We load turning machines with small robot arms that pick up short round parts.
We need a compact pneumatic parallel gripper with two fingers, bolted to the arm's adapter plate.

1. Volume: 1,000 a year. Aim for a making cost of €120 each.
2. Parts: 21 to 25 mm in diameter where gripped and up to 1.7 kg, held by friction alone (coefficient 0.15, safety factor 4).
3. Grip: 225 N a finger at 6 bar. Each finger travels 4 mm, and both move together so that the part stays centred.
4. Finger speed: about 80 mm/s.
5. Supply: filtered air at 6 bar, at times 8 bar, through two 1/4 inch tubes.
6. Mounting: four M5 screws on a 35 mm square. The plate carries one 4 mm dowel, 12 mm and 19.5 mm from the centre. Nothing may rise above the mounting face.
7. Room: 75 mm across the finger travel, 100 mm along it and 85 mm high, with fingers and air fittings but without tubes and cables.
8. Mass: 600 g at most, with fingers.
9. Sensing: our switches measure 6 × 6 × 30 mm and sense steel sideways, 3 mm from the tip. One is fitted as standard, and a second in some cells. They must tell "fully open" and "closed on nothing"; a gripped part trips neither.
10. Life: two million cycles between overhauls. Our workshop changes the seals with hand tools.
11. Surroundings: indoors, dry, 5 to 60 °C.

The designer's answer:

### What the parts ask of the fingers

Holding 1.7 kg takes 1.7 × 9.81 × 4 / (2 × 0.15) = 222 N a finger, so the 225 N target covers it.

Two facing 120° vees hold a round of diameter d with their roots 1.155 d apart: 28.9 mm for a 25 mm part and 24.2 mm for 21 mm. That uses 2.3 mm of each finger's travel. The rest lets the largest part in with about 1 mm a finger, and leaves 1 mm of squeeze on the smallest.

The hardest grip is 355 N a finger, at 8 bar with friction of only 0.1. It acts 26 mm below the jaw's middle: 9.2 N·m.

### Getting 225 N out of 6 bar

I assume greased friction of 0.15, which adds 8.5° to a wedge's slope.

| Drive | Result | Verdict |
|---|---|---|
| One 25 mm cylinder for each jaw, side by side | 2 × 25 plus three 4 mm walls is 62 mm wide, before switches; needs a link to centre the jaws | wider, with two sets of seals and a link to pay for |
| 25 mm bore, 30° wedge | 132 / tan 38.5° = 166 N | too weak |
| 32 mm bore, 45° wedge | 226 / tan 53.5° = 167 N | too weak |
| 32 mm bore, 20° wedge | strong, but needs 11.9 mm of stroke for the same travel; cylinder and jaw slot each grow by 4.4 mm, to 85.8 mm overall | 0.8 mm too high, and a longer body |
| 32 mm bore, 30° wedge | 226 / tan 38.5° = 284 N before guide losses | chosen |

The closing pull is π/4 × (32² − 8²) × 0.6 = 452 N. A 7.5 mm stroke moves each jaw 4.33 mm; 7 mm would give 4.04 mm, and play would take that below 4 mm. The body is 50.5 mm high for it: at 50 mm the rod bush would stand 0.3 mm into the jaw slot.

### Long jaws in a short body

The grip hangs below the guide, so a short guide wastes force. Jaws set end to end would each have about 20 mm of guide and keep only 284 / 1.6 = 177 N. I lay them side by side instead: each has a 4.27 mm tail running past the other's head, with the 8.5 mm cam driver between the tails. All this fits a 17.2 mm slot. Each jaw then has over 40 mm of guide. The end reactions are about 225 × 26 / 30 = 195 N, friction takes 58 N, and about 225 N remains, before the drag of the seals.

Ball rails would lose less, but two rails with carriages would eat too much of €120. The slides are plain, hardened and greased, with 0.04 mm of play a face.

The driver has a slanted wing on each side. The wings lean opposite ways, which centres the fingers. At 8 bar each wing presses its groove with about 603 N on 14.4 mm², or 42 MPa. The groove leaves a web of 1.57 mm in the jaw's tail.

### When one finger touches first

One wing then takes the whole pull. At 8 bar and friction of 0.1 that is 603 / tan 35.7° = 840 N sideways on the rod. At the lowest piston position the lever makes this 1,800 N at the rod bush, or 40 MPa on bronze. A guide ring on the piston takes the other reaction, so the aluminium lands stay off the bore.

### A cylinder bored into the housing

Cylinder, jaw guide and mounting share one aluminium block of about 61 cm³. It weighs 165 g; in steel it would be 480 g and break the mass limit.

A plug under a spiral retaining ring closes the bore. At 8 bar it carries π/4 × 33² × 0.8 = 684 N. The plug's seal and the upper port lie in a 33 mm step, so the piston seal passes the port unsqueezed. The rod seal sits in a pocket that the bush closes from the slot side.

One M4 screw runs through piston and hollow rod into the driver. At 2 N·m it pulls 2.5 kN. With the air load, its head presses 3.1 kN on 20 mm²: 155 MPa, against about 240 MPa yield.

For 80 mm/s the piston moves at 140 mm/s and takes 113 cm³/s through a 1.5 mm drilling, about 64 m/s. The plug's edge covers some 30% of the upper drilling.

### Telling "open" from "empty"

A steel target on the rear jaw slides in a window under two switch seats. Its pad has edges slanted 20°, so moving a switch 5 mm along its seat shifts the trip point 1.8 mm, from mid-stroke almost to the end. One clamp is fitted; a tapped hole waits for a second.

### Pieces at 1,000 a year

This volume doesn't pay for dies, so the metal pieces are cut from bar.

| Piece | Material | Process and what it asks |
|---|---|---|
| Body | aluminium 6061-T6 | milled in five set-ups, hard anodised, bore polished; 20° lead-ins for seals |
| Jaws, cam driver, jaw cover | steel 16MnCr5 | milled, case-hardened, ground; 0.5 mm inside corners |
| Rod | stainless 420 | turned, hardened, ground |
| Rod bush | phosphor bronze | turned in one chucking |
| Piston, bore plug | aluminium 6061-T6 | turned |
| Fingers | aluminium 6061-T6 | milled, anodised |
| Switch clamp | aluminium 6061-T6 | milled from flat bar |
| Target, target pin | steel 11SMnPb30 | milled; turned |
| Label | PET | die-cut |

Seals, guide ring, retaining ring, screws, dowels and two M5 push-in elbows are bought. The elbows swivel, and their tubes leave to one side below the mounting face. A second dowel hole, closed by a pressed pin, and a plain 3.2 mm hole also lie in that face.

### Building it up from the cover

Front jaw, driver and rear jaw are laid in the cover's channel one by one. The body, with rod seal, bush and dowels already pressed in, is lowered over them. The rod goes in from above, then the cover screws, piston, screw, plug and ring. Target, elbows, label, clamp and fingers follow.

For service, the ring comes out and the plug is drawn by hand, as air could shoot it at someone. An M3 screw in the plug's blind thread pulls it, as the sunk plug offers no other grip. Undoing the piston screw then lets the piston off the rod with its seals.

### Check against the brief

| Need | Verdict |
|---|---|
| €120 | not costed; plain slides, bar stock and standard seals serve it, but the check valve adds to the bill |
| 21 to 25 mm parts | met: the vees centre 20 to 26.5 mm |
| 1.7 kg and 225 N | not shown, to be tested; the estimate has no margin and the seals' drag has still to be taken off. If the grip falls short, the wedge needs a smaller angle and a longer stroke |
| 4 mm travel, centred | met: play takes 0.14 mm (0.08 / cos 30° in the wedge's grooves, 0.08 × tan 30° as the jaws lift in their guide), which leaves 7.5 × tan 30° − 0.14 = 4.19 mm. A 7 mm stroke would miss by 0.1 mm |
| 80 mm/s | to be tested |
| 8 bar, 1/4 inch tubes | fittings rated 10 bar; body and seals to be pressure-tested |
| Mounting | met with the upper elbow turned no more than 9° up: it ends 0.5 mm below the face, and its tube must bend away from the plate |
| 75 × 100 × 85 mm | to be checked with the check valve; without it 64 × 86 × 77 mm, fingers open |
| 600 g | to be checked with the check valve; 530 g without it, estimated, leaves 70 g |
| Sensing | geometry met: gripped parts stop about 1 mm from either end, and the slant lets both switches trip within that; trip points to be tested |
| Two million cycles | to be tested, once fatigue of the jaw's 1.57 mm web and wear of the rod bush are worked out |
| Seals by hand tools | missed in part: the rod seal needs the bush pressed out; the workshop needs a hand-turned draw screw for it, to be tried on the first body. Still to be worked out is how it bears on the bush through the 10 mm opening above the seal, and how it presses the bush back square |
| Dry, 5 to 60 °C | to be tested |

Weak spots, all still open:
- The part drops if the air fails, as there is no spring or brake. The closing tube needs a pilot-operated check valve at the gripper, vented by hand before service. Still to be found is a valve that joins the M5 port, takes its pilot from the opening tube and stays within the room and the 70 g left. How long it holds the part has to be tested.
- The jaws have no wipers against chips. They must be added, unless the buyer confirms that chips stay away.
- The piston screw's seat is small. Its pressure must be worked out for a slippery thread, which pulls harder at 2 N·m; if it yields, the piston needs a stronger alloy.
- Only 0.9 mm of wall separates the clamp holes from the bore. 8 bar stresses it by just a few MPa, but the drawing must limit the drilling depth.

The check valve and draw screw are still missing from the model that follows. The first protects people and the second meets the brief, so it can't be released without both, nor before the question of wipers is settled.

design.py (build123d, millimetres) builds the pieces and their assembly, and ends with product, the parts list, where each made piece names the folder of its shop programs. Its other words: bodies: what moves as one, the first standing still; joins: how the copies of a body hold; joints: a tree, each at 0 in the pose drawn; flexible: thin and springy; stops: copies that meet at the end of a range; loops: pins that close a linkage; order: each copy with the way it comes from, and how far; show: about six seconds of the product at work; stands: false if it is held, hung or bolted down; mounted: what a wall, door or bench holds; along: threaded on before the wire is fixed; part_of: the larger machine; yearly: how many are made in a year; spec: the ratings, loads, sizes and flows of such a product; drives: what moves each axis; tools: tool points with their payload; tolerances: datums, sizes and fits that matter, by piece.

FILE: design.py
"""Compact pneumatic parallel gripper: a 32 mm double-acting cylinder slides two jaws by a 30 degree wedge."""

import math

from build123d import *


# Threads: major diameter, pitch, tap drill
M3, M3_5, M4, M5 = (3, 0.5, 2.5), (3.5, 0.6, 2.9), (4, 0.7, 3.3), (5, 0.8, 4.2)
M4_CLEAR, M4_SINK, M4_FLAT_HEAD = 4.5, 9.2, 8.96  # ISO 10642: countersink, and the sharp corner of a head that bears out to 7.53 at least
DRILL_POINT = 140
TAP_LEAD, TAP_ROOM = 2.5, 1.5  # pitches: unfinished thread at the tip of a tap, and drilled hole under it
LEAD_ANGLE, LEAD = 20, 0.5  # cones that a seal is pushed over: from the axis, and their rise a side
LEAD_SLOPE = math.tan(math.radians(LEAD_ANGLE))
LEAD_L = LEAD / LEAD_SLOPE
EDGE = 0.3  # broken edges and lead-ins
MOUTH = 0.2  # chamfer of tapped and reamed holes
PLAY = 0.04  # at each sliding face
PIN_TIGHT = 0.02  # holes for pressed pins are reamed so much under size

# Body
BODY_W, BODY_D, BODY_H, BODY_R = 43.5, 46.5, 50.5, 0.5
BODY_Z = 26.5  # its underside above the finger soles
MOUNT_PITCH, MOUNT_THREAD, MOUNT_DRILL = 35, 10, 12.5  # M5 to the host plate
LOCATOR_D, LOCATOR_AT, LOCATOR_DEEP = 4, (12, -19.5), 8.2  # for ISO 2338 dowels, one open (H7) and one blanked
INDEX_D, INDEX_AT, INDEX_DEEP = 3.2, (-19, -12), 6  # depth
SLOT_W, SLOT_H = 17.2, 13.5
SLOT_LEAD = 0.6  # gathers the jaws as the body is lowered over them
LABEL_W, LABEL_H, LABEL_T, LABEL_R, LABEL_DOWN = 31.5, 16, 0.2, 1, 12.7

# Cylinder
BORE, STROKE = 32, 7.5
RECESS_D, PLUG_SUNK = 35, 4
RING_ID, RING_T = 31.2, 1.2
RING_OD, RING_GROOVE_W, RING_GAP = 37, 1.4, 6
STEP_D, STEP_H = BORE + 2 * LEAD, 5.3  # takes the plug's seal and the upper port, which the piston's seal passes unsqueezed
PLUG_T, PLUG_FLANGE_T, PLUG_PLAY, PLUG_LAND = 5.6, 1.4, 0.1, 0.8
PLUG_THREAD, PLUG_DRILL = 3.2, 4  # depths of the blind M3 that a screw pulls the plug by; 1.1 of floor stays under it
PLUG_SEAL, PLUG_GROOVE_D, PLUG_GROOVE_W = (30, 1.5), 30.6, 2  # O-ring squeezed 20%; it passes the ring groove with 0.7 to spare
PISTON_D, PISTON_LAND, PISTON_EDGE = 31.6, 1, 0.4  # it runs on its guide ring, and its lands stay clear of the bore
PISTON_HUB_D, PISTON_HUB_H, PISTON_SOCKET_H = 14, 1.5, 4
PISTON_SEAL, PISTON_GROOVE_D, PISTON_GROOVE_W = (28, 2), 28.6, 2.6  # O-ring squeezed 15%
GUIDE_W, GUIDE_T, GUIDE_SLIT, GUIDE_PLAY, GUIDE_GROOVE_W = 2.5, 1.55, 1.5, 0.08, 2.6  # ISO 10766 bearing ring; anodising takes 0.025 of its play
SCREW_SEAL, GLAND_D, GLAND_H = (4, 1), 5.6, 3.8  # O-ring on the plain shank of the piston screw, squeezed 20%; the smallest head keeps a seat of 20 mm2
SOCKET_SEAL, SOCKET_GROOVE_D, SOCKET_GROOVE_W, SOCKET_LAND = (6, 1), 6.4, 1.3, 1  # O-ring between rod and piston, squeezed 20%
ROD_D, ROD_BORE, ROD_SPIGOT_D, ROD_SPIGOT_H, ROD_SPIGOT_EDGE = 8, 4.2, 5.8, 1.5, 0.4
ROD_PLAY = 0.04  # the bush closes by 0.02 at most when it is pressed in
BUSH_D, BUSH_H, BUSH_TIGHT = 15, 6, 0.04  # js7 in an H7 seat; pressed in from the slot, it closes the pocket of the rod seal and holds it against the air
ROD_SEAL_D, ROD_SEAL_H, ROD_POCKET_H, ROD_LIP_D, ROD_LIP_T = 12, 3, 3.2, 10, 0.8  # U-cup 8 x 12 x 3
TROUGH_ID, TROUGH_OD, TROUGH_DEEP = 15, 31.4, 1.8  # spreads the closing air under the piston
PORT_X, PORT_STUD = (7.5, -10), 3.6  # M5 ports, and their length of full thread
ORIFICE_D, ORIFICE_DEEP = 1.5, 12.5
PORT_THREAD = PORT_STUD + TAP_LEAD * M5[1]
PORT_DRILL = PORT_THREAD + TAP_ROOM * M5[1]
PLUG_SEAT = BODY_H - PLUG_SUNK - PLUG_FLANGE_T
PLUG_SPIGOT_H = PLUG_T - PLUG_FLANGE_T
PLUG_GROOVE_Z = PLUG_LAND + PLUG_GROOVE_W / 2 - PLUG_SPIGOT_H
STEP_FLOOR = PLUG_SEAT - STEP_H
GUIDE_GROOVE_D = BORE - GUIDE_PLAY - 2 * GUIDE_T
PISTON_T = 3 * PISTON_LAND + PISTON_GROOVE_W + GUIDE_GROOVE_W
PISTON_H = PISTON_T + PISTON_HUB_H
PISTON_GROOVE_Z, GUIDE_GROOVE_Z = PISTON_LAND + PISTON_GROOVE_W / 2, PISTON_T - PISTON_LAND - GUIDE_GROOVE_W / 2
BORE_FLOOR = PLUG_SEAT - PLUG_SPIGOT_H - STROKE - PISTON_H
BUSH_SEAT = BORE_FLOOR - ROD_LIP_T - ROD_POCKET_H
PORTS = [(PORT_X[0], STEP_FLOOR + ORIFICE_D / 2 + 0.1), (PORT_X[1], BORE_FLOOR - TROUGH_DEEP / 2)]  # x, z: opens, closes

# Jaw cover, which guides the jaws from below
COVER_T, COVER_R = 8, 1
CHANNEL_W, CHANNEL_H = 18.2, 2.5
COVER_SCREW_PITCH, COVER_THREAD, COVER_DRILL = (30.5, 34), 10, 12
DOWEL_D, DOWEL_L, DOWEL_DEEP, DOWEL_PITCH, DOWEL_SLIP_D = 3, 10, 6, 14, 3.05
DOWELS = [(-COVER_SCREW_PITCH[0] / 2, side * DOWEL_PITCH / 2) for side in (-1, 1)]

# Jaws and wedge
TONGUE_W, TONGUE_L = 8.5, 2.5
JAW_NOSE = 29  # from the bore axis
JAW_L, JAW_HEAD_L = 48.5, 15.5
JAW_H = SLOT_H + CHANNEL_H - 2 * PLAY
JAW_BACK, JAW_INNER = SLOT_W / 2 - PLAY, TONGUE_W / 2 + PLAY
JAW_Z = BODY_Z + (SLOT_H - CHANNEL_H) / 2
FINGER_SCREW_PITCH, NOSE_THREAD, NOSE_DRILL = 8, 9, 11  # depths
CAM_ANGLE, CAM_GROOVE_W, CAM_GROOVE_DEEP = 30, 4.1, 2.7  # from the piston axis
DRIVER_L, DRIVER_H, DRIVER_SOCKET_D, DRIVER_SOCKET_H = 18.6, 7.5, 5.9, 1.7
WING_W, WING_OUT, WING_Y = CAM_GROOVE_W - 2 * PLAY, 2.2, 4
ROOT_R = 0.5  # inside corners of hardened pieces
LIFT = 1.7  # the piston above its open stop
CAM_SLOPE = math.tan(math.radians(CAM_ANGLE))
JAW_TRAVEL = STROKE * CAM_SLOPE
DRIVER_Z = JAW_Z - STROKE / 2 + LIFT
PISTON_Z = BODY_Z + BORE_FLOOR + LIFT
ROD_L = PISTON_Z + PISTON_SOCKET_H - DRIVER_Z - DRIVER_H / 2
CAM_GROOVE_Y = JAW_NOSE + WING_Y - (JAW_Z - DRIVER_Z) * CAM_SLOPE  # from the nose, at half height

# Fingers
FINGER_W, FINGER_H, FINGER_T, FINGER_SLOT_DEEP = 38.5, 40, 7, 2
FOOT_H, FOOT_L, HEEL, FINGER_EDGE = 12, 23.5, 8.5, 0.4
FINGER_SLOT_W, FINGER_SLOT_END, FINGER_SLOT_R = TONGUE_W + 0.05, 20, 3.5  # lower end
VEE_DEEP, VEE_ANGLE = 4, 120  # its flanks centre rounds of 20 to 26.5
FINGER_Y = JAW_NOSE + FINGER_T - FINGER_SLOT_DEEP
FINGER_SCREW_Z = [JAW_Z + side * FINGER_SCREW_PITCH / 2 for side in (1, -1)]

# Switch face
SEAT_PITCH, SEAT_W, SEAT_DEEP = 12.3, 6.3, 0.5  # for 6 x 6 x 30 inductive switches that sense sideways, 3 from the tip
CLAMP_PITCH, CLAMP_DOWN = 25, 19
CLAMP_W, CLAMP_L = 6.4, 9.5
CLAMP_ARM, CLAMP_ARM_T, CLAMP_HOOK = 12.2, 2.7, (4.5, 9)  # two arms clear each other end to end, and each meets its switch 0.25 before the post bottoms
CLAMP_HOLE, CLAMP_STUD = 3.9, 6.6  # the hole lets the post tip onto its heel; full thread in the body
CLAMP_THREAD = CLAMP_STUD + TAP_LEAD * M3_5[1]
CLAMP_DRILL = CLAMP_THREAD + TAP_ROOM * M3_5[1]
CLAMP_ROOT_R = 1.1
WINDOW_W, WINDOW_DEEP, WINDOW_R = 17.2, 8.8, 2.2  # depth
TARGET_W, TARGET_H, TARGET_R, TARGET_LINE = 12, 12.5, 1.5, 0.3
# The switches sense a raised pad whose edges slant. Sliding a switch 5 up its seat moves its trip point from mid-stroke to the end:
# the rear one is set to "fully open" and the front one to "shut on nothing", so that a gripped part trips neither.
PAD_H, PAD_ANGLE, PAD_STRAIGHT = 2, 20, 3  # height, slant, and length at full width
TARGET_T, TARGET_GAP, PIN_OFF = 7.5, 0.3, 2.75  # gap under the seats, pin from the middle
TARGET_HOLE, TARGET_HOLE_DEEP, SET_SCREW_X = 4.1, 4.7, -4.9
TARGET_Y = (STROKE / 2 - LIFT) * CAM_SLOPE
TARGET_X = BODY_W / 2 - SEAT_DEEP - TARGET_GAP
TARGET_Z = SLOT_H / 2  # above the body's underside
PIN_D, PIN_L, PIN_THREAD, PIN_RELIEF, PIN_DRIVE = 4, 9.4, 4.1, (2.3, 1), (1, 0.8)
PIN_SLOT_W, PIN_SLOT_L = 4.6, 9.2
PIN_Y = TARGET_Y + PIN_OFF
JAW_PIN_AT = (JAW_NOSE - PIN_Y, BODY_Z + TARGET_Z - JAW_Z)
KEY_HOLE_D, KEY_HOLE_AT = 2.5, (TARGET_X + SET_SCREW_X, PIN_OFF + JAW_TRAVEL / 2)  # to the target's set screw, with the jaws open

# Lengths of screws and pins
FINGER_SCREW_L, COVER_SCREW_L, PISTON_SCREW_L, CLAMP_SCREW_L, SET_SCREW_L, BLANK_L = 12, 16, 35, 16, 4, 8

# Push-in elbows, M5 to 1/4 inch tube
ELBOW_H, ELBOW_SWIVEL, TUBE_D = 17.5, (9, 32), 6.35
ELBOW_BOSS_D, ELBOW_NECK, ELBOW_BARREL = 8, (9.8, 2), (12.5, 5.5, 17.5)  # diameter, from, to
COLLAR_D, COLLAR_T, COLLAR_GAP, COLLAR_SLEEVE, COLLAR_BARB = 12.8, 1.7, 0.5, (8.5, 5), (0.4, 1)
STEM_THREAD, STEM_HEX, STEM_SPIGOT, STEM_BORE, GASKET = 3.5, (8, 4.5), (5.6, 7), 2.5, (7.6, 0.5, 0.6)  # gasket: across, squeezed, free

ON_BASE = (Align.CENTER, Align.CENTER, Align.MIN)
HANGING = (Align.CENTER, Align.CENTER, Align.MAX)


def point_height(d):
    return d / 2 / math.tan(math.radians(DRILL_POINT / 2))


def turned(outline):
    """The solid of an outline of (radius, z) about the z axis."""
    with BuildPart() as solid:
        with BuildSketch(Plane.XZ):
            Polygon(*outline, align=None)
        revolve(axis=Axis.Z)
    return solid.part


def tapped(thread, length, drilled):
    """The room of a blind tapped hole under z = 0."""
    r, core = thread[0] / 2, thread[2] / 2
    return turned([(0, 0), (r + MOUTH, 0), (r, -MOUTH), (r, -length), (core, -length), (core, -drilled), (0, -drilled - point_height(2 * core))])


def reamed(d, length):
    """The room of a blind dowel hole under z = 0; its pilot goes 1 deeper."""
    return tapped((d, 0, round(d) - 0.2), length, length + 1)


def cam_outline(y, width, height, lean):
    """Corners (y, z) of a wing or groove about (y, 0); with lean 1 its top lies toward +y."""
    half, run = width / 2 / math.cos(math.radians(CAM_ANGLE)), lean * height / 2 * CAM_SLOPE
    return [(y - run - half, -height / 2), (y - run + half, -height / 2), (y + run + half, height / 2), (y + run - half, height / 2)]


def slanted(builder, x):
    """The edges in the plane x that run at the cam's angle."""
    return [e for e in builder.edges().filter_by(GeomType.LINE) if abs(e.center().X - x) < 0.01 and abs(abs(e.tangent_at().Z) - math.cos(math.radians(CAM_ANGLE))) < 0.01]


def clamp_outline():
    """Corners (x, z) of the switch clamp about its screw; the sixth is the root of the arm."""
    half = CLAMP_W / 2
    return [(0, half), (CLAMP_L, half), (CLAMP_L, -half), (CLAMP_HOOK[1], -CLAMP_ARM), (CLAMP_HOOK[0], -CLAMP_ARM), (CLAMP_L - CLAMP_ARM_T, -half), (0, -half)]


def pad_edge(side, past=0):
    """Ends (y, z) of a slanted edge of the target's pad, the lower first."""
    start, slope = PAD_STRAIGHT - TARGET_H / 2, math.tan(math.radians(PAD_ANGLE))
    return [(side * (TARGET_W / 2 - (z - start) * slope), z) for z in (start - past, TARGET_H / 2 + past)]


def make_body():
    """Origin on the bore axis, in the face that takes the cover."""
    top, underside = Plane.XY.offset(BODY_H), Plane.XY.rotated((180, 0, 0))
    right, back = Plane.YZ.offset(BODY_W / 2), Plane((0, BODY_D / 2, 0), (-1, 0, 0), (0, 1, 0))
    ring, trough, lip = BODY_H - PLUG_SUNK, BORE_FLOOR - TROUGH_DEEP, BORE_FLOOR - ROD_LIP_T
    cylinder = turned([
        (0, BODY_H), (RECESS_D / 2 + EDGE, BODY_H), (RECESS_D / 2, BODY_H - EDGE),
        (RECESS_D / 2, ring + RING_GROOVE_W), (RING_OD / 2, ring + RING_GROOVE_W), (RING_OD / 2, ring), (RECESS_D / 2, ring),
        (RECESS_D / 2, PLUG_SEAT), (STEP_D / 2 + LEAD, PLUG_SEAT), (STEP_D / 2, PLUG_SEAT - LEAD_L),
        (STEP_D / 2, STEP_FLOOR), (BORE / 2, STEP_FLOOR - LEAD_L), (BORE / 2, BORE_FLOOR),
        (TROUGH_OD / 2, BORE_FLOOR), (TROUGH_OD / 2, trough), (TROUGH_ID / 2, trough), (TROUGH_ID / 2, BORE_FLOOR), (0, BORE_FLOOR)])
    rod_way = turned([
        (0, BORE_FLOOR), (ROD_LIP_D / 2 + EDGE, BORE_FLOOR), (ROD_LIP_D / 2, BORE_FLOOR - EDGE), (ROD_LIP_D / 2, lip),
        (ROD_SEAL_D / 2, lip), (ROD_SEAL_D / 2, BUSH_SEAT + LEAD_L), (ROD_SEAL_D / 2 + LEAD, BUSH_SEAT),
        (BUSH_D / 2, BUSH_SEAT), (BUSH_D / 2, SLOT_H + EDGE), (BUSH_D / 2 + EDGE, SLOT_H), (0, SLOT_H)])
    with BuildPart() as body:
        with BuildSketch():
            RectangleRounded(BODY_W, BODY_D, BODY_R)
        extrude(amount=BODY_H)
        chamfer(body.edges().group_by(Axis.Z)[-1], EDGE)
        # Jaw slot and cylinder
        Box(SLOT_W, BODY_D, SLOT_H, align=ON_BASE, mode=Mode.SUBTRACT)
        chamfer([e for e in body.edges(Select.LAST) if abs(e.center().Y) > BODY_D / 2 - EDGE and abs(e.center().X) < SLOT_W / 2 + EDGE and 0 < e.center().Z < SLOT_H + EDGE], EDGE)
        with BuildSketch(Plane.XZ):
            Trapezoid(SLOT_W + 2 * SLOT_LEAD, SLOT_LEAD, 45, align=(Align.CENTER, Align.MIN))
        extrude(amount=BODY_D / 2, both=True, mode=Mode.SUBTRACT)
        add(cylinder, mode=Mode.SUBTRACT)
        add(rod_way, mode=Mode.SUBTRACT)
        # Mounting face
        with Locations(top):
            with GridLocations(MOUNT_PITCH, MOUNT_PITCH, 2, 2):
                add(tapped(M5, MOUNT_THREAD, MOUNT_DRILL), mode=Mode.SUBTRACT)
            with Locations(LOCATOR_AT):
                add(reamed(LOCATOR_D - PIN_TIGHT, LOCATOR_DEEP), mode=Mode.SUBTRACT)
            with Locations((-LOCATOR_AT[0], -LOCATOR_AT[1])):
                add(reamed(LOCATOR_D, LOCATOR_DEEP), mode=Mode.SUBTRACT)
            with Locations(INDEX_AT):
                add(turned([(0, 0), (INDEX_D / 2, 0), (INDEX_D / 2, -INDEX_DEEP), (0, -INDEX_DEEP - point_height(INDEX_D))]), mode=Mode.SUBTRACT)
        # Cover screws and dowels
        with Locations(underside):
            with GridLocations(*COVER_SCREW_PITCH, 2, 2):
                add(tapped(M4, COVER_THREAD, COVER_DRILL), mode=Mode.SUBTRACT)
            with Locations(*DOWELS):
                add(reamed(DOWEL_D - PIN_TIGHT, DOWEL_DEEP), mode=Mode.SUBTRACT)
        # Air ports
        with Locations(back):
            with Locations(*[(-x, z) for x, z in PORTS]):
                add(tapped(M5, PORT_THREAD, PORT_DRILL), mode=Mode.SUBTRACT)
                Hole(ORIFICE_D / 2, ORIFICE_DEEP)
        # Switch seats, target window, pin slot and clamp holes
        with BuildSketch(right):
            with Locations((0, BODY_H / 2)):
                with GridLocations(SEAT_PITCH, 0, 2, 1):
                    Rectangle(SEAT_W, BODY_H)
        extrude(amount=-SEAT_DEEP, mode=Mode.SUBTRACT)
        with BuildSketch(right):
            RectangleRounded(WINDOW_W, 2 * SLOT_H, WINDOW_R)
        extrude(amount=-WINDOW_DEEP, mode=Mode.SUBTRACT)
        with BuildSketch(right):
            with Locations((PIN_OFF, TARGET_Z)):
                SlotOverall(PIN_SLOT_L, PIN_SLOT_W)
        extrude(amount=-BODY_W / 2, mode=Mode.SUBTRACT)
        with Locations(right):
            with Locations(*[(side * CLAMP_PITCH / 2, BODY_H - CLAMP_DOWN) for side in (-1, 1)]):
                add(tapped(M3_5, CLAMP_THREAD, CLAMP_DRILL), mode=Mode.SUBTRACT)
    return body.part


def make_jaw_cover():
    """Origin in the middle of its outer face."""
    with BuildPart() as cover:
        with BuildSketch():
            RectangleRounded(BODY_W, BODY_D, COVER_R)
        extrude(amount=COVER_T)
        chamfer(cover.edges().group_by(Axis.Z)[0], EDGE)
        with Locations((0, 0, COVER_T)):
            Box(CHANNEL_W, BODY_D, CHANNEL_H, align=HANGING, mode=Mode.SUBTRACT)
            fillet(cover.faces().filter_by(Axis.Z).sort_by(Axis.Z)[1].edges().filter_by(Axis.Y), ROOT_R)
            chamfer([e for e in cover.edges().filter_by(Axis.Y).group_by(Axis.Z)[-1] if abs(e.center().X) < CHANNEL_W], EDGE)
            with Locations(*DOWELS):
                CounterSinkHole(DOWEL_SLIP_D / 2, DOWEL_SLIP_D / 2 + EDGE, counter_sink_angle=90)
            with Locations(KEY_HOLE_AT):
                Hole(KEY_HOLE_D / 2)
        with Locations(Plane.XY.rotated((180, 0, 0))):
            with GridLocations(*COVER_SCREW_PITCH, 2, 2):
                CounterSinkHole(M4_CLEAR / 2, M4_SINK / 2, counter_sink_angle=90)
    return cover.part


def make_jaw():
    """Origin in the middle of the nose; the tail runs toward +y on the -x side."""
    half = TONGUE_W / 2
    with BuildPart() as jaw:
        with BuildSketch():
            Polygon((-half, 0), (half, 0), (half, JAW_HEAD_L), (-JAW_INNER, JAW_HEAD_L), (-JAW_INNER, JAW_L),
                    (-JAW_BACK, JAW_L), (-JAW_BACK, TONGUE_L), (-half, TONGUE_L), align=None)
        extrude(amount=JAW_H / 2, both=True)
        fillet([jaw.edges().sort_by_distance(root)[0] for root in ((-JAW_INNER, JAW_HEAD_L, 0), (-half, TONGUE_L, 0))], ROOT_R)
        back, (nose, *_, tail) = jaw.faces().sort_by(Axis.X)[0], jaw.faces().sort_by(Axis.Y)
        chamfer(back.edges().filter_by(Axis.Y) + nose.edges() + tail.edges(), EDGE)
        # Cam groove
        with BuildSketch(Plane.YZ.offset(-JAW_INNER)):
            Polygon(*cam_outline(CAM_GROOVE_Y, CAM_GROOVE_W, JAW_H, -1), align=None)
        extrude(amount=-CAM_GROOVE_DEEP, mode=Mode.SUBTRACT)
        fillet(slanted(jaw, -JAW_INNER - CAM_GROOVE_DEEP), ROOT_R)
        chamfer(slanted(jaw, -JAW_INNER), ROOT_R)
        # Threads for the finger screws and the target pin
        with Locations(Plane.XZ):
            with GridLocations(0, FINGER_SCREW_PITCH, 1, 2):
                add(tapped(M4, NOSE_THREAD, NOSE_DRILL), mode=Mode.SUBTRACT)
        with BuildSketch(Plane.YZ):
            with Locations(JAW_PIN_AT):
                Circle(M3[0] / 2)
        extrude(amount=-JAW_BACK, mode=Mode.SUBTRACT)
    return jaw.part


def make_cam_driver():
    """Origin at its centre; the wing on +x drives the rear jaw."""
    with BuildPart() as driver:
        Box(TONGUE_W, DRIVER_L, DRIVER_H)
        for side in (1, -1):
            with BuildSketch(Plane.YZ.offset(side * TONGUE_W / 2)):
                Polygon(*cam_outline(-side * WING_Y, WING_W, DRIVER_H, side), align=None)
            extrude(amount=side * WING_OUT)
            fillet(slanted(driver, side * TONGUE_W / 2), ROOT_R)
        with Locations((0, 0, DRIVER_H / 2)):
            CounterBoreHole(M4[0] / 2, DRIVER_SOCKET_D / 2, DRIVER_SOCKET_H)
            CounterSinkHole(M4[0] / 2, DRIVER_SOCKET_D / 2 + MOUTH, depth=DRIVER_SOCKET_H, counter_sink_angle=90)
    return driver.part


def rod_outline(stock=0):
    """(radius, z) from the spigot's end to the piston end; z = 0 at the shoulder, where a cone opens the lip of the rod seal."""
    r, spigot, edge = (ROD_D - ROD_PLAY) / 2 + stock, ROD_SPIGOT_D / 2, ROD_SPIGOT_EDGE
    return [(spigot - edge, -ROD_SPIGOT_H), (spigot, edge - ROD_SPIGOT_H), (spigot, 0), (r - LEAD, 0), (r, LEAD_L), (r, ROD_L - EDGE - stock), (r - EDGE - stock, ROD_L)]


def make_rod():
    """Clamped between piston and driver by the screw that runs through it."""
    with BuildPart() as rod:
        add(turned([(0, -ROD_SPIGOT_H), *rod_outline(), (0, ROD_L)]))
        Hole(ROD_BORE / 2)
        with BuildSketch(Plane.XY.offset(ROD_L - SOCKET_LAND)):
            Circle(ROD_D / 2)
            Circle(SOCKET_GROOVE_D / 2, mode=Mode.SUBTRACT)
        extrude(amount=-SOCKET_GROOVE_W, mode=Mode.SUBTRACT)
    return rod.part


def make_rod_bush():
    """Origin in the face that carries the rod seal."""
    with BuildPart() as bush:
        Cylinder((BUSH_D + BUSH_TIGHT) / 2, BUSH_H, align=HANGING)
        chamfer(bush.edges().group_by(Axis.Z)[-1], EDGE)
        CounterSinkHole(ROD_D / 2, ROD_D / 2 + MOUTH, counter_sink_angle=90)
        chamfer(bush.edges().group_by(Axis.Z)[0].sort_by(SortBy.RADIUS)[0], MOUTH)
    return bush.part


def make_piston():
    """Origin in the face that meets the bore floor; its hub meets the plug."""
    with BuildPart() as piston:
        Cylinder(PISTON_D / 2, PISTON_T, align=ON_BASE)
        chamfer(piston.edges().filter_by(GeomType.CIRCLE), PISTON_EDGE)
        Cylinder(PISTON_HUB_D / 2, PISTON_H, align=ON_BASE)
        for z, root, width in ((PISTON_GROOVE_Z, PISTON_GROOVE_D, PISTON_GROOVE_W), (GUIDE_GROOVE_Z, GUIDE_GROOVE_D, GUIDE_GROOVE_W)):
            with BuildSketch(Plane.XY.offset(z)):
                Circle(BORE / 2)
                Circle(root / 2, mode=Mode.SUBTRACT)
            extrude(amount=width / 2, both=True, mode=Mode.SUBTRACT)
        with Locations((0, 0, PISTON_H)):
            CounterSinkHole(GLAND_D / 2, M4_SINK / 2, depth=GLAND_H, counter_sink_angle=90)
            Hole(ROD_BORE / 2)
        add(turned([(0, 0), (ROD_D / 2 + LEAD, 0), (ROD_D / 2, LEAD_L), (ROD_D / 2, PISTON_SOCKET_H), (0, PISTON_SOCKET_H)]), mode=Mode.SUBTRACT)
    return piston.part


def make_bore_plug():
    """Origin under the flange, which sits on the floor of the recess."""
    with BuildPart() as plug:
        Cylinder((RECESS_D - PLUG_PLAY) / 2, PLUG_FLANGE_T, align=ON_BASE)
        Cylinder((STEP_D - PLUG_PLAY) / 2, PLUG_SPIGOT_H, align=HANGING)
        rims = plug.edges().group_by(Axis.Z)
        chamfer(rims[0] + rims[-1], EDGE)
        with BuildSketch(Plane.XY.offset(PLUG_GROOVE_Z)):
            Circle(RECESS_D / 2)
            Circle(PLUG_GROOVE_D / 2, mode=Mode.SUBTRACT)
        extrude(amount=PLUG_GROOVE_W / 2, both=True, mode=Mode.SUBTRACT)
        # Thread to pull it by
        with Locations((0, 0, PLUG_FLANGE_T)):
            add(tapped(M3, PLUG_THREAD, PLUG_DRILL), mode=Mode.SUBTRACT)
    return plug.part


def make_finger():
    """Origin under the middle of its outer face; the foot points toward +y."""
    vee = VEE_DEEP * math.tan(math.radians(VEE_ANGLE / 2))
    with BuildPart() as finger:
        with BuildSketch(Plane.YZ):
            Polygon((HEEL, 0), (FOOT_L, 0), (FOOT_L, FOOT_H), (FINGER_T, FOOT_H), (FINGER_T, FINGER_H), (0, FINGER_H), (0, HEEL), align=None)
        extrude(amount=FINGER_W / 2, both=True)
        outer, top = finger.faces().sort_by(Axis.Y)[0], finger.faces().sort_by(Axis.Z)[-1]
        chamfer(outer.edges().filter_by(Axis.Z) + top.edges(), FINGER_EDGE)
        # Slot for the jaw's tongue
        with BuildSketch(Plane.XZ.offset(-FINGER_T)):
            with Locations((0, FINGER_H)):
                RectangleRounded(FINGER_SLOT_W, 2 * (FINGER_H - FINGER_SLOT_END), FINGER_SLOT_R)
        extrude(amount=FINGER_SLOT_DEEP, mode=Mode.SUBTRACT)
        # Gripping vee
        with BuildSketch():
            Polygon((-vee, FOOT_L), (0, FOOT_L - VEE_DEEP), (vee, FOOT_L), align=None)
        extrude(amount=FOOT_H, mode=Mode.SUBTRACT)
        with Locations(Plane.XZ):
            with Locations(*[(0, z) for z in FINGER_SCREW_Z]):
                Hole(M4_CLEAR / 2)
    return finger.part


def make_switch_clamp():
    """Origin where its screw leaves the foot of the post."""
    with BuildPart() as clamp:
        with BuildSketch(Plane.XZ) as outline:
            Polygon(*clamp_outline()[::-1], align=None)
            fillet(outline.vertices().sort_by_distance(clamp_outline()[5])[0], CLAMP_ROOT_R)
        extrude(amount=CLAMP_W / 2, both=True)
        with Locations(Plane.YZ.offset(CLAMP_L)):
            Hole(CLAMP_HOLE / 2)
    return clamp.part


def make_target():
    """Origin in the middle of the face that the switches sense."""
    with BuildPart() as target:
        with BuildSketch(Plane.YZ):
            RectangleRounded(TARGET_W, TARGET_H, TARGET_R)
        extrude(amount=-TARGET_T)
        # The pad's slanted edges
        with BuildSketch(Plane.YZ):
            for side in (1, -1):
                Polygon(*[*pad_edge(side), (side * TARGET_W / 2, TARGET_H / 2)][::-side], align=None)
        extrude(amount=-PAD_H, mode=Mode.SUBTRACT)
        # Centre line
        with BuildSketch():
            Polygon((0, -TARGET_LINE), (0, TARGET_LINE), (-TARGET_LINE, 0), align=None)
        extrude(amount=TARGET_H / 2, both=True, mode=Mode.SUBTRACT)
        # Holes for the pin and the set screw
        with Locations(Plane((-TARGET_T, PIN_OFF, 0), z_dir=(-1, 0, 0))):
            CounterSinkHole(TARGET_HOLE / 2, TARGET_HOLE / 2 + MOUTH, depth=TARGET_HOLE_DEEP, counter_sink_angle=90)
        with Locations((SET_SCREW_X, PIN_OFF, 0)):
            Cylinder(M3[0] / 2, TARGET_H, align=HANGING, mode=Mode.SUBTRACT)
    return target.part


def make_target_pin():
    """Origin at the shoulder; the thread points toward -z."""
    r, thread, relief = PIN_D / 2, M3[0] / 2, PIN_RELIEF[0] / 2
    with BuildPart() as pin:
        add(turned([(0, -PIN_THREAD), (thread - EDGE, -PIN_THREAD), (thread, EDGE - PIN_THREAD), (thread, -PIN_RELIEF[1]), (relief, -PIN_RELIEF[1]),
                    (relief, 0), (r, 0), (r, PIN_L - EDGE), (r - EDGE, PIN_L), (0, PIN_L)]))
        with Locations((0, 0, PIN_L)):
            Box(PIN_D, *PIN_DRIVE, align=HANGING, mode=Mode.SUBTRACT)
    return pin.part


def make_label():
    with BuildPart() as label:
        with BuildSketch():
            RectangleRounded(LABEL_W, LABEL_H, LABEL_R)
        extrude(amount=LABEL_T)
    return label.part


def make_o_ring(bore, cord):
    with BuildPart() as ring:
        Torus((bore + cord) / 2, cord / 2)
    return ring.part


def make_rod_seal():
    """U-cup with its lips up, spread a little beyond rod and groove."""
    inner, outer, spread, lip = ROD_D / 2, ROD_SEAL_D / 2, 0.25, 0.7
    return turned([(inner, 0), (outer, 0), (outer + spread, ROD_SEAL_H), (outer + spread - lip, ROD_SEAL_H), ((inner + outer) / 2, ROD_SEAL_H / 2),
                   (inner - spread + lip, ROD_SEAL_H), (inner - spread, ROD_SEAL_H)])


def make_guide_ring():
    with BuildPart() as ring:
        with BuildSketch():
            Circle(GUIDE_GROOVE_D / 2 + GUIDE_T)
            Circle(GUIDE_GROOVE_D / 2, mode=Mode.SUBTRACT)
            Rectangle(BORE, GUIDE_SLIT, align=(Align.MIN, Align.CENTER), mode=Mode.SUBTRACT)
        extrude(amount=GUIDE_W / 2, both=True)
    return ring.part


def make_retaining_ring():
    with BuildPart() as ring:
        with BuildSketch():
            Circle(RING_OD / 2)
            Circle(RING_ID / 2, mode=Mode.SUBTRACT)
        extrude(amount=RING_T)
        with BuildSketch(Plane.XY.offset(RING_T)):
            Rectangle(RING_GAP, RING_OD, align=(Align.CENTER, Align.MAX), rotation=20)
        extrude(amount=-RING_T / 2, mode=Mode.SUBTRACT)
    return ring.part


def socket_screw(outline, top, key, deep):
    with BuildPart() as screw:
        add(turned(outline))
        with BuildSketch(Plane.XY.offset(top)):
            RegularPolygon(key / 2, 6, major_radius=False)
        extrude(amount=-deep, mode=Mode.SUBTRACT)
    return screw.part


def make_cap_screw(length):
    """ISO 4762 M4."""
    return socket_screw([(0, -length), (1.55, -length), (2, 0.45 - length), (2, 0), (3.5, 0), (3.5, 3.6), (3.15, 4), (0, 4)], 4, 3, 2.2)


def make_flat_screw(length):
    """ISO 10642 M4."""
    return socket_screw([(0, -length), (1.6, -length), (2, 0.4 - length), (2, 2 - M4_FLAT_HEAD / 2), (M4_FLAT_HEAD / 2, 0), (0, 0)], 0, 2.5, 1.8)


def make_set_screw(length):
    """ISO 4026 M3."""
    return socket_screw([(0, -length), (1.15, -length), (1.5, 0.35 - length), (1.5, 0), (0, 0)], 0, 1.5, 1.5)


def make_clamp_screw(length):
    """ISO 7045 M3.5."""
    r, head, rim, high = M3_5[0] / 2, 3.5, 0.9, 2.6
    with BuildPart() as screw:
        with BuildSketch(Plane.XZ):
            with BuildLine():
                Polyline((1.2, high), (0, high), (0, -length), (r - 0.4, -length), (r, 0.4 - length), (r, 0), (head, 0), (head, rim))
                RadiusArc((head, rim), (1.2, high), -3)
            make_face()
        revolve(axis=Axis.Z)
        with BuildSketch(Plane.XY.offset(high)):
            Rectangle(3.8, 0.8)
            Rectangle(0.8, 3.8)
        extrude(amount=-1.6, mode=Mode.SUBTRACT)
    return screw.part


def make_dowel(d, length):
    """ISO 2338."""
    with BuildPart() as dowel:
        Cylinder(d / 2, length, align=ON_BASE)
        chamfer(dowel.edges().filter_by(GeomType.CIRCLE), d / 10)
    return dowel.part


def make_elbow_stem():
    """The elbow's parts share an origin in the port's face, with the tube toward +x."""
    with BuildPart() as stem:
        with BuildSketch(Plane.XY.offset(GASKET[1])):
            RegularPolygon(STEM_HEX[0] / 2, 6, major_radius=False)
        extrude(amount=STEM_HEX[1])
        with Locations((0, 0, -STEM_THREAD)):
            Cylinder(M5[0] / 2, STEM_THREAD + GASKET[1], align=ON_BASE)
        with Locations((0, 0, GASKET[1] + STEM_HEX[1])):
            Cylinder(STEM_SPIGOT[0] / 2, STEM_SPIGOT[1], align=ON_BASE)
        Hole(STEM_BORE / 2)
    return stem.part


def make_elbow_gasket():
    with BuildPart() as gasket:
        with Locations((0, 0, GASKET[1] / 2)):
            Cylinder(GASKET[0] / 2, GASKET[2])
        Hole(M5[0] / 2)
    return gasket.part


def make_elbow_body():
    foot, (barrel, start, end), (neck, neck_start) = GASKET[1] + STEM_HEX[1], ELBOW_BARREL, ELBOW_NECK
    sleeve, barb, catch = COLLAR_SLEEVE[0] / 2, COLLAR_BARB[0], end - COLLAR_SLEEVE[1] + COLLAR_GAP + COLLAR_BARB[1]
    along = Location(Plane.YZ.shift_origin((0, 0, ELBOW_H)))
    with BuildPart() as elbow:
        with Locations((0, 0, foot)):
            Cylinder(ELBOW_BOSS_D / 2, ELBOW_H - foot + ELBOW_BOSS_D / 2, align=ON_BASE, rotation=(0, 0, 180))
        fillet(elbow.edges().group_by(Axis.Z)[-1], ELBOW_BOSS_D / 2 - 1)
        with Locations(along):
            add(turned([(0, neck_start - 1), (neck / 2 - 1.5, neck_start - 1), (neck / 2, neck_start + 0.5), (neck / 2, start), (barrel / 2 - 0.7, start),
                        (barrel / 2, start + 0.7), (barrel / 2, end), (0, end)]))
        # Ejector pad
        with BuildSketch(Plane.XZ.offset(-barrel / 2 - 0.1)):
            with Locations(((start + end) / 2 - 1, ELBOW_H)):
                Circle(1.3)
        extrude(amount=1)
        # Air way, tube socket and seats of collar and stem
        with Locations(along):
            add(turned([(0, -STEM_BORE), (STEM_BORE * 0.7, -STEM_BORE), (STEM_BORE * 0.7, start - 2), (TUBE_D / 2, start - 2), (TUBE_D / 2, end - COLLAR_SLEEVE[1]),
                        (sleeve + barb, end - COLLAR_SLEEVE[1]), (sleeve + barb, catch), (sleeve, catch), (sleeve, end), (0, end)]), mode=Mode.SUBTRACT)
        Cylinder(STEM_BORE / 2, ELBOW_H, align=ON_BASE, mode=Mode.SUBTRACT)
        Cylinder(STEM_SPIGOT[0] / 2, foot + STEM_SPIGOT[1], align=ON_BASE, mode=Mode.SUBTRACT)
    return elbow.part


def make_elbow_collar():
    face, sleeve = ELBOW_BARREL[2] + COLLAR_GAP, COLLAR_SLEEVE[0] / 2
    inner_end = face - COLLAR_SLEEVE[1]
    barb, catch = COLLAR_BARB[0], inner_end + COLLAR_BARB[1]
    with BuildPart() as collar:
        with Locations(Plane.YZ.shift_origin((0, 0, ELBOW_H))):
            add(turned([(TUBE_D / 2, inner_end), (sleeve, inner_end), (sleeve + barb, catch), (sleeve, catch), (sleeve, face), (COLLAR_D / 2, face),
                        (COLLAR_D / 2, face + COLLAR_T - EDGE), (COLLAR_D / 2 - EDGE, face + COLLAR_T), (TUBE_D / 2 + EDGE, face + COLLAR_T), (TUBE_D / 2, face + COLLAR_T - EDGE)]))
    return collar.part

TOP = BODY_Z + BODY_H
SUNK = (M4_SINK - M4_FLAT_HEAD) / 2
SIDES = [Rot(0, 0, 0), Rot(0, 0, 180)]  # front, rear
ELBOWS = [Pos(x, BODY_D / 2, BODY_Z + z) * Rot(0, swivel, 0) * Rot(-90, 0, 180) for (x, z), swivel in zip(PORTS, ELBOW_SWIVEL)]
CLAMP_AT = Pos(BODY_W / 2, CLAMP_PITCH / 2, TOP - CLAMP_DOWN)
TARGET_AT = Pos(TARGET_X, TARGET_Y, BODY_Z + TARGET_Z)

if __name__ == "__main__":
    jaw, finger, finger_screw, cover_screw = make_jaw(), make_finger(), make_cap_screw(FINGER_SCREW_L), make_flat_screw(COVER_SCREW_L)
    dowel, stem, gasket, elbow, collar = make_dowel(DOWEL_D, DOWEL_L), make_elbow_stem(), make_elbow_gasket(), make_elbow_body(), make_elbow_collar()
    assembly = Compound(children=[
        Pos(0, 0, BODY_Z) * make_body(),  # Body-1
        Pos(0, 0, BODY_Z + BUSH_SEAT) * make_rod_bush(),  # Rod bush-1
        Pos(0, 0, BODY_Z + BUSH_SEAT) * make_rod_seal(),  # Rod seal-1
        Pos(0, 0, BODY_Z + PLUG_SEAT) * make_bore_plug(),  # Bore plug-1
        Pos(0, 0, BODY_Z + PLUG_SEAT + PLUG_GROOVE_Z) * make_o_ring(*PLUG_SEAL),  # Plug seal-1
        Pos(0, 0, TOP - PLUG_SUNK) * make_retaining_ring(),  # Retaining ring-1
        Pos(*LOCATOR_AT, TOP - LOCATOR_DEEP) * make_dowel(LOCATOR_D, BLANK_L),  # Blanking pin-1
        Pos(0, 0, BODY_Z - COVER_T) * make_jaw_cover(),  # Jaw cover-1
        *[Pos(x, y, BODY_Z + DOWEL_DEEP - DOWEL_L) * dowel for x, y in DOWELS],  # Cover dowel
        *[Pos(0, 0, BODY_Z - COVER_T + SUNK) * at * Rot(180, 0, 0) * cover_screw for at in GridLocations(*COVER_SCREW_PITCH, 2, 2).locations],  # Cover screw
        Pos(0, 0, PISTON_Z) * make_piston(),  # Piston-1
        Pos(0, 0, PISTON_Z + PISTON_GROOVE_Z) * make_o_ring(*PISTON_SEAL),  # Piston seal-1
        Pos(0, 0, PISTON_Z + GUIDE_GROOVE_Z) * make_guide_ring(),  # Guide ring-1
        Pos(0, 0, PISTON_Z + PISTON_H - SUNK) * make_flat_screw(PISTON_SCREW_L),  # Piston screw-1
        Pos(0, 0, PISTON_Z + PISTON_H - GLAND_H + 0.6 * SCREW_SEAL[1]) * make_o_ring(*SCREW_SEAL),  # Screw seal-1
        Pos(0, 0, PISTON_Z + PISTON_SOCKET_H - SOCKET_LAND - SOCKET_GROOVE_W / 2) * make_o_ring(*SOCKET_SEAL),  # Socket seal-1
        Pos(0, 0, DRIVER_Z + DRIVER_H / 2) * make_rod(),  # Rod-1
        Pos(0, 0, DRIVER_Z) * make_cam_driver(),  # Cam driver-1
        *[side * Pos(0, -JAW_NOSE, JAW_Z) * jaw for side in SIDES],  # Jaw
        *[side * Pos(0, -FINGER_Y, 0) * finger for side in SIDES],  # Finger
        *[side * Pos(0, -FINGER_Y, z) * Rot(90, 0, 0) * finger_screw for side in SIDES for z in FINGER_SCREW_Z],  # Finger screw
        Pos(JAW_BACK, PIN_Y, BODY_Z + TARGET_Z) * Rot(0, 90, 0) * make_target_pin(),  # Target pin-1
        TARGET_AT * make_target(),  # Target-1
        TARGET_AT * Pos(SET_SCREW_X, PIN_OFF, -PIN_D / 2 - SET_SCREW_L) * Rot(180, 0, 0) * make_set_screw(SET_SCREW_L),  # Set screw-1
        CLAMP_AT * make_switch_clamp(),  # Switch clamp-1
        CLAMP_AT * Pos(CLAMP_L, 0, 0) * Rot(0, 90, 0) * make_clamp_screw(CLAMP_SCREW_L),  # Clamp screw-1
        *[at * stem for at in ELBOWS],  # Elbow stem
        *[at * gasket for at in ELBOWS],  # Elbow gasket
        *[at * elbow for at in ELBOWS],  # Elbow body
        *[at * collar for at in ELBOWS],  # Elbow collar
        Pos(0, -BODY_D / 2, TOP - LABEL_DOWN) * Rot(90, 0, 0) * make_label(),  # Label-1
    ])

ELBOW = "push-in swivel elbow M5 to 1/4 inch tube, 10 bar"
BAR, MOST_BAR = 6, 8
GRIP, MOST_GRIP = 225, 355  # newtons a jaw: at 6 bar with usual friction, at 8 bar with little
PULL = math.pi / 4 * (BORE ** 2 - ROD_D ** 2) / 10  # newtons a bar, closing
OPEN, CLOSED = -LIFT, STROKE - LIFT
JAW_RANGE = [-CLOSED * CAM_SLOPE, -OPEN * CAM_SLOPE]
UP, DOWN, RIGHT, FRONT, BACK = [0, 0, 1], [0, 0, -1], [1, 0, 0], [0, -1, 0], [0, 1, 0]
CHANNEL_LIFT = CHANNEL_H + 1  # a piece clears the wall of the channel when it has risen so far along a cam groove
MOUTHS = [list((at * Pos(ELBOW_BARREL[2] - COLLAR_SLEEVE[1], 0, ELBOW_H)).position) for at in ELBOWS]

product = {
    "name": "Pneumatic parallel gripper, 32 mm bore",
    "yearly": 1000,
    "part_of": "robot arm",
    "stands": False,
    "mounted": ["Body-1"],
    "pieces": {
        "Body": {"folder": "body", "material": "aluminium 6061-T6", "finish": "#34343a anodised aluminium"},
        "Jaw cover": {"folder": "jaw_cover", "material": "case-hardening steel 16MnCr5", "finish": "blackened steel"},
        "Jaw": {"folder": "jaw", "material": "case-hardening steel 16MnCr5", "finish": "blackened steel",
                "threads": [{"male": False, "d": M3[0], "pitch": M3[1], "from": [-JAW_BACK, *JAW_PIN_AT], "to": [-JAW_INNER, *JAW_PIN_AT]}]},
        "Cam driver": {"folder": "cam_driver", "material": "case-hardening steel 16MnCr5", "finish": "steel"},
        "Rod": {"folder": "rod", "material": "stainless steel 420", "finish": "stainless steel"},
        "Rod bush": {"folder": "rod_bush", "material": "phosphor bronze", "finish": "bronze"},
        "Piston": {"folder": "piston", "material": "aluminium 6061-T6", "finish": "aluminium"},
        "Bore plug": {"folder": "bore_plug", "material": "aluminium 6061-T6", "finish": "aluminium"},
        "Finger": {"folder": "finger", "material": "aluminium 6061-T6", "finish": "#96501e anodised aluminium"},
        "Switch clamp": {"folder": "switch_clamp", "material": "aluminium 6061-T6", "finish": "aluminium"},
        "Target": {"folder": "target", "material": "free-cutting steel 11SMnPb30", "finish": "blackened steel",
                   "threads": [{"male": False, "d": M3[0], "pitch": M3[1], "from": [SET_SCREW_X, PIN_OFF, -TARGET_H / 2], "to": [SET_SCREW_X, PIN_OFF, -TARGET_HOLE / 2]}]},
        "Target pin": {"folder": "target_pin", "material": "free-cutting steel 11SMnPb30", "finish": "blackened steel",
                       "threads": [{"male": True, "d": M3[0], "pitch": M3[1], "from": [0, 0, -PIN_RELIEF[1]], "to": [0, 0, -PIN_THREAD]}]},
        "Label": {"folder": "label", "material": "PET", "finish": "#d2d2d0 plastic"},
        "Piston seal": {"bought": "ORING 28x2", "material": "rubber NBR"},
        "Plug seal": {"bought": "ORING 30x1.5", "material": "rubber NBR"},
        "Screw seal": {"bought": "ORING 4x1", "material": "rubber NBR"},
        "Socket seal": {"bought": "ORING 6x1", "material": "rubber NBR"},
        "Rod seal": {"bought": "pneumatic U-cup rod seal 8 x 12 x 3", "material": "TPU", "finish": "#2f7f6f plastic", "grams": 0.2},
        "Guide ring": {"bought": "slit piston guide ring for a 32 bore, 2.5 x 1.55", "material": "acetal (POM)", "finish": "#3c3c3c plastic", "grams": 0.5, "flexible": True},
        "Retaining ring": {"bought": "spiral retaining ring for a 35 bore", "material": "spring steel", "finish": "blackened steel", "grams": 3, "flexible": True},
        "Blanking pin": {"bought": "ISO2338 4x8", "finish": "blackened steel"},
        "Cover dowel": {"bought": "ISO2338 3x10"},
        "Cover screw": {"bought": "ISO10642 M4x16", "finish": "blackened steel"},
        "Piston screw": {"bought": "ISO10642 M4x35", "finish": "blackened steel"},
        "Finger screw": {"bought": "ISO4762 M4x12", "finish": "blackened steel"},
        "Set screw": {"bought": "ISO4026 M3x4", "finish": "blackened steel"},
        "Clamp screw": {"bought": "pan head screw M3.5 x 16", "material": "steel", "finish": "zinc steel", "grams": 1.6,
                        "threads": [{"male": True, "d": M3_5[0], "pitch": M3_5[1], "from": [0, 0, 0], "to": [0, 0, -CLAMP_SCREW_L]}]},
        "Elbow stem": {"bought": ELBOW, "material": "brass", "finish": "nickel", "grams": 3.3,
                       "threads": [{"male": True, "d": M5[0], "pitch": M5[1], "from": [0, 0, 0], "to": [0, 0, -STEM_THREAD]}]},
        "Elbow gasket": {"bought": ELBOW, "material": "rubber NBR", "finish": "black rubber", "grams": 0.02},
        "Elbow body": {"bought": ELBOW, "material": "PBT-GF30", "finish": "#e4e2e2 plastic", "grams": 2.2},
        "Elbow collar": {"bought": ELBOW, "material": "acetal (POM)", "finish": "#f0602c plastic", "grams": 0.4},
    },
    "bodies": {
        "housing": ["Body-1"],
        "piston": ["Piston-1", "Piston seal-1", "Guide ring-1", "Piston screw-1", "Screw seal-1", "Socket seal-1", "Rod-1", "Cam driver-1"],
        "front jaw": ["Jaw-1", "Finger-1", "Finger screw-1", "Finger screw-2"],
        "rear jaw": ["Jaw-2", "Finger-2", "Finger screw-3", "Finger screw-4", "Target pin-1", "Target-1", "Set screw-1"],
    },
    "joins": [["Rod bush-1", "Body-1", "press"], ["Blanking pin-1", "Body-1", "press"], ["Cover dowel-1", "Body-1", "press"], ["Cover dowel-2", "Body-1", "press"],
              ["Retaining ring-1", "Body-1", "snap"], ["Label-1", "Body-1", "glue"]],
    "tolerances": {"Rod bush": {"features": [{"at": [(BUSH_D + BUSH_TIGHT) / 2, 0, -BUSH_H / 2], "size": "js7"}]}},
    "joints": [
        {"name": "piston", "type": "slide", "on": "housing", "moves": "piston", "at": [0, 0, PISTON_Z], "axis": UP, "range": [OPEN, CLOSED]},
        {"name": "front jaw", "type": "slide", "on": "housing", "moves": "front jaw", "at": [0, -JAW_NOSE / 2, JAW_Z], "axis": FRONT, "range": JAW_RANGE},
        {"name": "rear jaw", "type": "slide", "on": "housing", "moves": "rear jaw", "at": [0, JAW_NOSE / 2, JAW_Z], "axis": BACK, "range": JAW_RANGE},
    ],
    "loops": [{"between": [name, "piston"], "type": "slot", "at": [side * (TONGUE_W + WING_OUT) / 2, -side * WING_Y, DRIVER_Z], "axis": RIGHT, "along": [0, side * CAM_SLOPE, 1]}
              for name, side in (("front jaw", -1), ("rear jaw", 1))],
    "stops": [{"joint": "piston", "at": OPEN, "between": ["Piston-1", "Body-1"]}, {"joint": "piston", "at": CLOSED, "between": ["Piston-1", "Bore plug-1"]}],
    # Supply: air at 2 to 8 bar from the host's 5/2 valve. Elbow 1 feeds the plug side and opens the jaws, elbow 2 the rod side and closes them. Nothing is electric.
    # There is no brake or spring: the grip lasts while the air does. Rated and peak are the piston's pull at 6 and 8 bar, before friction.
    "drives": [{"joint": "piston", "by": ["Body-1", "Piston-1"], "rated": round(PULL * BAR), "peak": round(PULL * MOST_BAR), "speed": 140}],
    "tools": [{"on": "Finger-1", "at": [0, FOOT_L - VEE_DEEP - FINGER_Y, FOOT_H / 2], "payload_kg": 1.7}],
    # Bore, seals and guide ring are greased with petroleum grease, and jaws, wedge, slot and channel with high-pressure grease.
    # The wedge and the jaws are laid one by one in the channel of the cover, which keeps them together while the body is lowered over them.
    # One hand centres the two noses while the other pushes the rod home; the driver then stands on the channel's floor.
    # Piston and cover screws take 2 N m. The target's set screw is tightened last, through the key hole, with the jaws open.
    "order": [
        {"put": ["Jaw cover-1"]},
        {"put": ["Jaw-1"], "from": UP, "travel": 20},
        {"put": ["Cam driver-1"], "path": [[0, -CHANNEL_LIFT * CAM_SLOPE, CHANNEL_LIFT], [25, 0, 0]]},
        {"put": ["Jaw-2"], "path": [[0, CHANNEL_LIFT * CAM_SLOPE, CHANNEL_LIFT], [25, 0, 0]]},
        {"group": "fitted body", "steps": [
            {"put": ["Body-1"]},
            {"put": ["Blanking pin-1"], "from": UP, "travel": 12},
            {"put": ["Rod seal-1"], "from": DOWN, "travel": 28},
            {"put": ["Rod bush-1"], "from": DOWN, "travel": 25},
            {"put": ["Cover dowel-1", "Cover dowel-2"], "from": DOWN, "travel": 15}]},
        {"put": ["@fitted body"], "from": UP, "travel": 25},
        {"group": "sealed rod", "steps": [{"put": ["Rod-1"]}, {"put": ["Socket seal-1"], "from": UP, "travel": 5}]},
        {"put": ["@sealed rod"], "from": UP, "travel": 50},
        {"put": [f"Cover screw-{k}" for k in (1, 2, 3, 4)], "from": DOWN, "travel": 22},
        {"group": "sealed piston", "steps": [{"put": ["Piston-1"]}, {"put": ["Piston seal-1"], "from": DOWN, "travel": 8}, {"put": ["Guide ring-1"], "from": UP, "travel": 8}]},
        {"put": ["@sealed piston"], "from": UP, "travel": 35},
        {"group": "sealed screw", "steps": [{"put": ["Piston screw-1"]}, {"put": ["Screw seal-1"], "from": DOWN, "travel": 35}]},
        {"put": ["@sealed screw"], "from": UP, "travel": 55},
        {"group": "sealed plug", "steps": [{"put": ["Bore plug-1"]}, {"put": ["Plug seal-1"], "from": DOWN, "travel": 8}]},
        {"put": ["@sealed plug"], "from": UP, "travel": 20},
        {"put": ["Retaining ring-1"], "from": UP, "travel": 10},
        {"put": ["Target pin-1"], "from": RIGHT, "travel": 25},
        {"group": "target", "steps": [{"put": ["Target-1"]}, {"put": ["Set screw-1"], "from": DOWN, "travel": 8}]},
        {"put": ["@target"], "from": RIGHT, "travel": 12},
        *[{"put": [f"Elbow {part}-{k}" for part in ("stem", "gasket", "body", "collar")], "from": BACK, "travel": 35} for k in (2, 1)],
        {"put": ["Label-1"], "from": FRONT, "travel": 10},
        {"put": ["Switch clamp-1"], "from": RIGHT, "travel": 10},
        {"put": ["Clamp screw-1"], "from": RIGHT, "travel": 22},
        {"put": ["Finger-1"], "from": FRONT, "travel": 25},
        {"put": ["Finger screw-1", "Finger screw-2"], "from": FRONT, "travel": 18},
        {"put": ["Finger-2"], "from": BACK, "travel": 25},
        {"put": ["Finger screw-3", "Finger screw-4"], "from": BACK, "travel": 18},
    ],
    "show": [{"move": {"piston": to}, "seconds": seconds} for to, seconds in ((OPEN, 0.6), (CLOSED, 1.2), (OPEN, 1.2), (CLOSED, 1), (OPEN, 1), (CLOSED, 0.5), (0, 0.5))],
    "spec": {
        "grams": 530,
        "size": [None, None, TOP],
        "mates": [["Body-1", "M5"], ["Body-1", f"holes {MOUNT_PITCH}"]],
        "work": [{"drive": "piston", "by": "fluid", "out": name, "travel": 4, "newtons": GRIP, "rated": round(PULL * BAR)} for name in ("front jaw", "rear jaw")],
        "loads": [{"in": "Body-1", "bar": MOST_BAR},
                  *[{"on": f"Finger-{k}", "newtons": MOST_GRIP, "way": [0, side, 0], "at": [0, side * (FINGER_Y - FOOT_L + VEE_DEEP), FOOT_H / 2]} for k, side in ((1, -1), (2, 1))]],
        "flows": [{"of": "air", "bar": BAR, "in": MOUTHS[0], "out": [0, BORE / 2 - 3, BODY_Z + STEP_FLOOR], "bore": ORIFICE_D},
                  {"of": "air", "bar": BAR, "in": MOUTHS[1], "out": [0, BORE / 2 - 3, BODY_Z + BORE_FLOOR - TROUGH_DEEP / 2], "bore": ORIFICE_D}],
    },
}
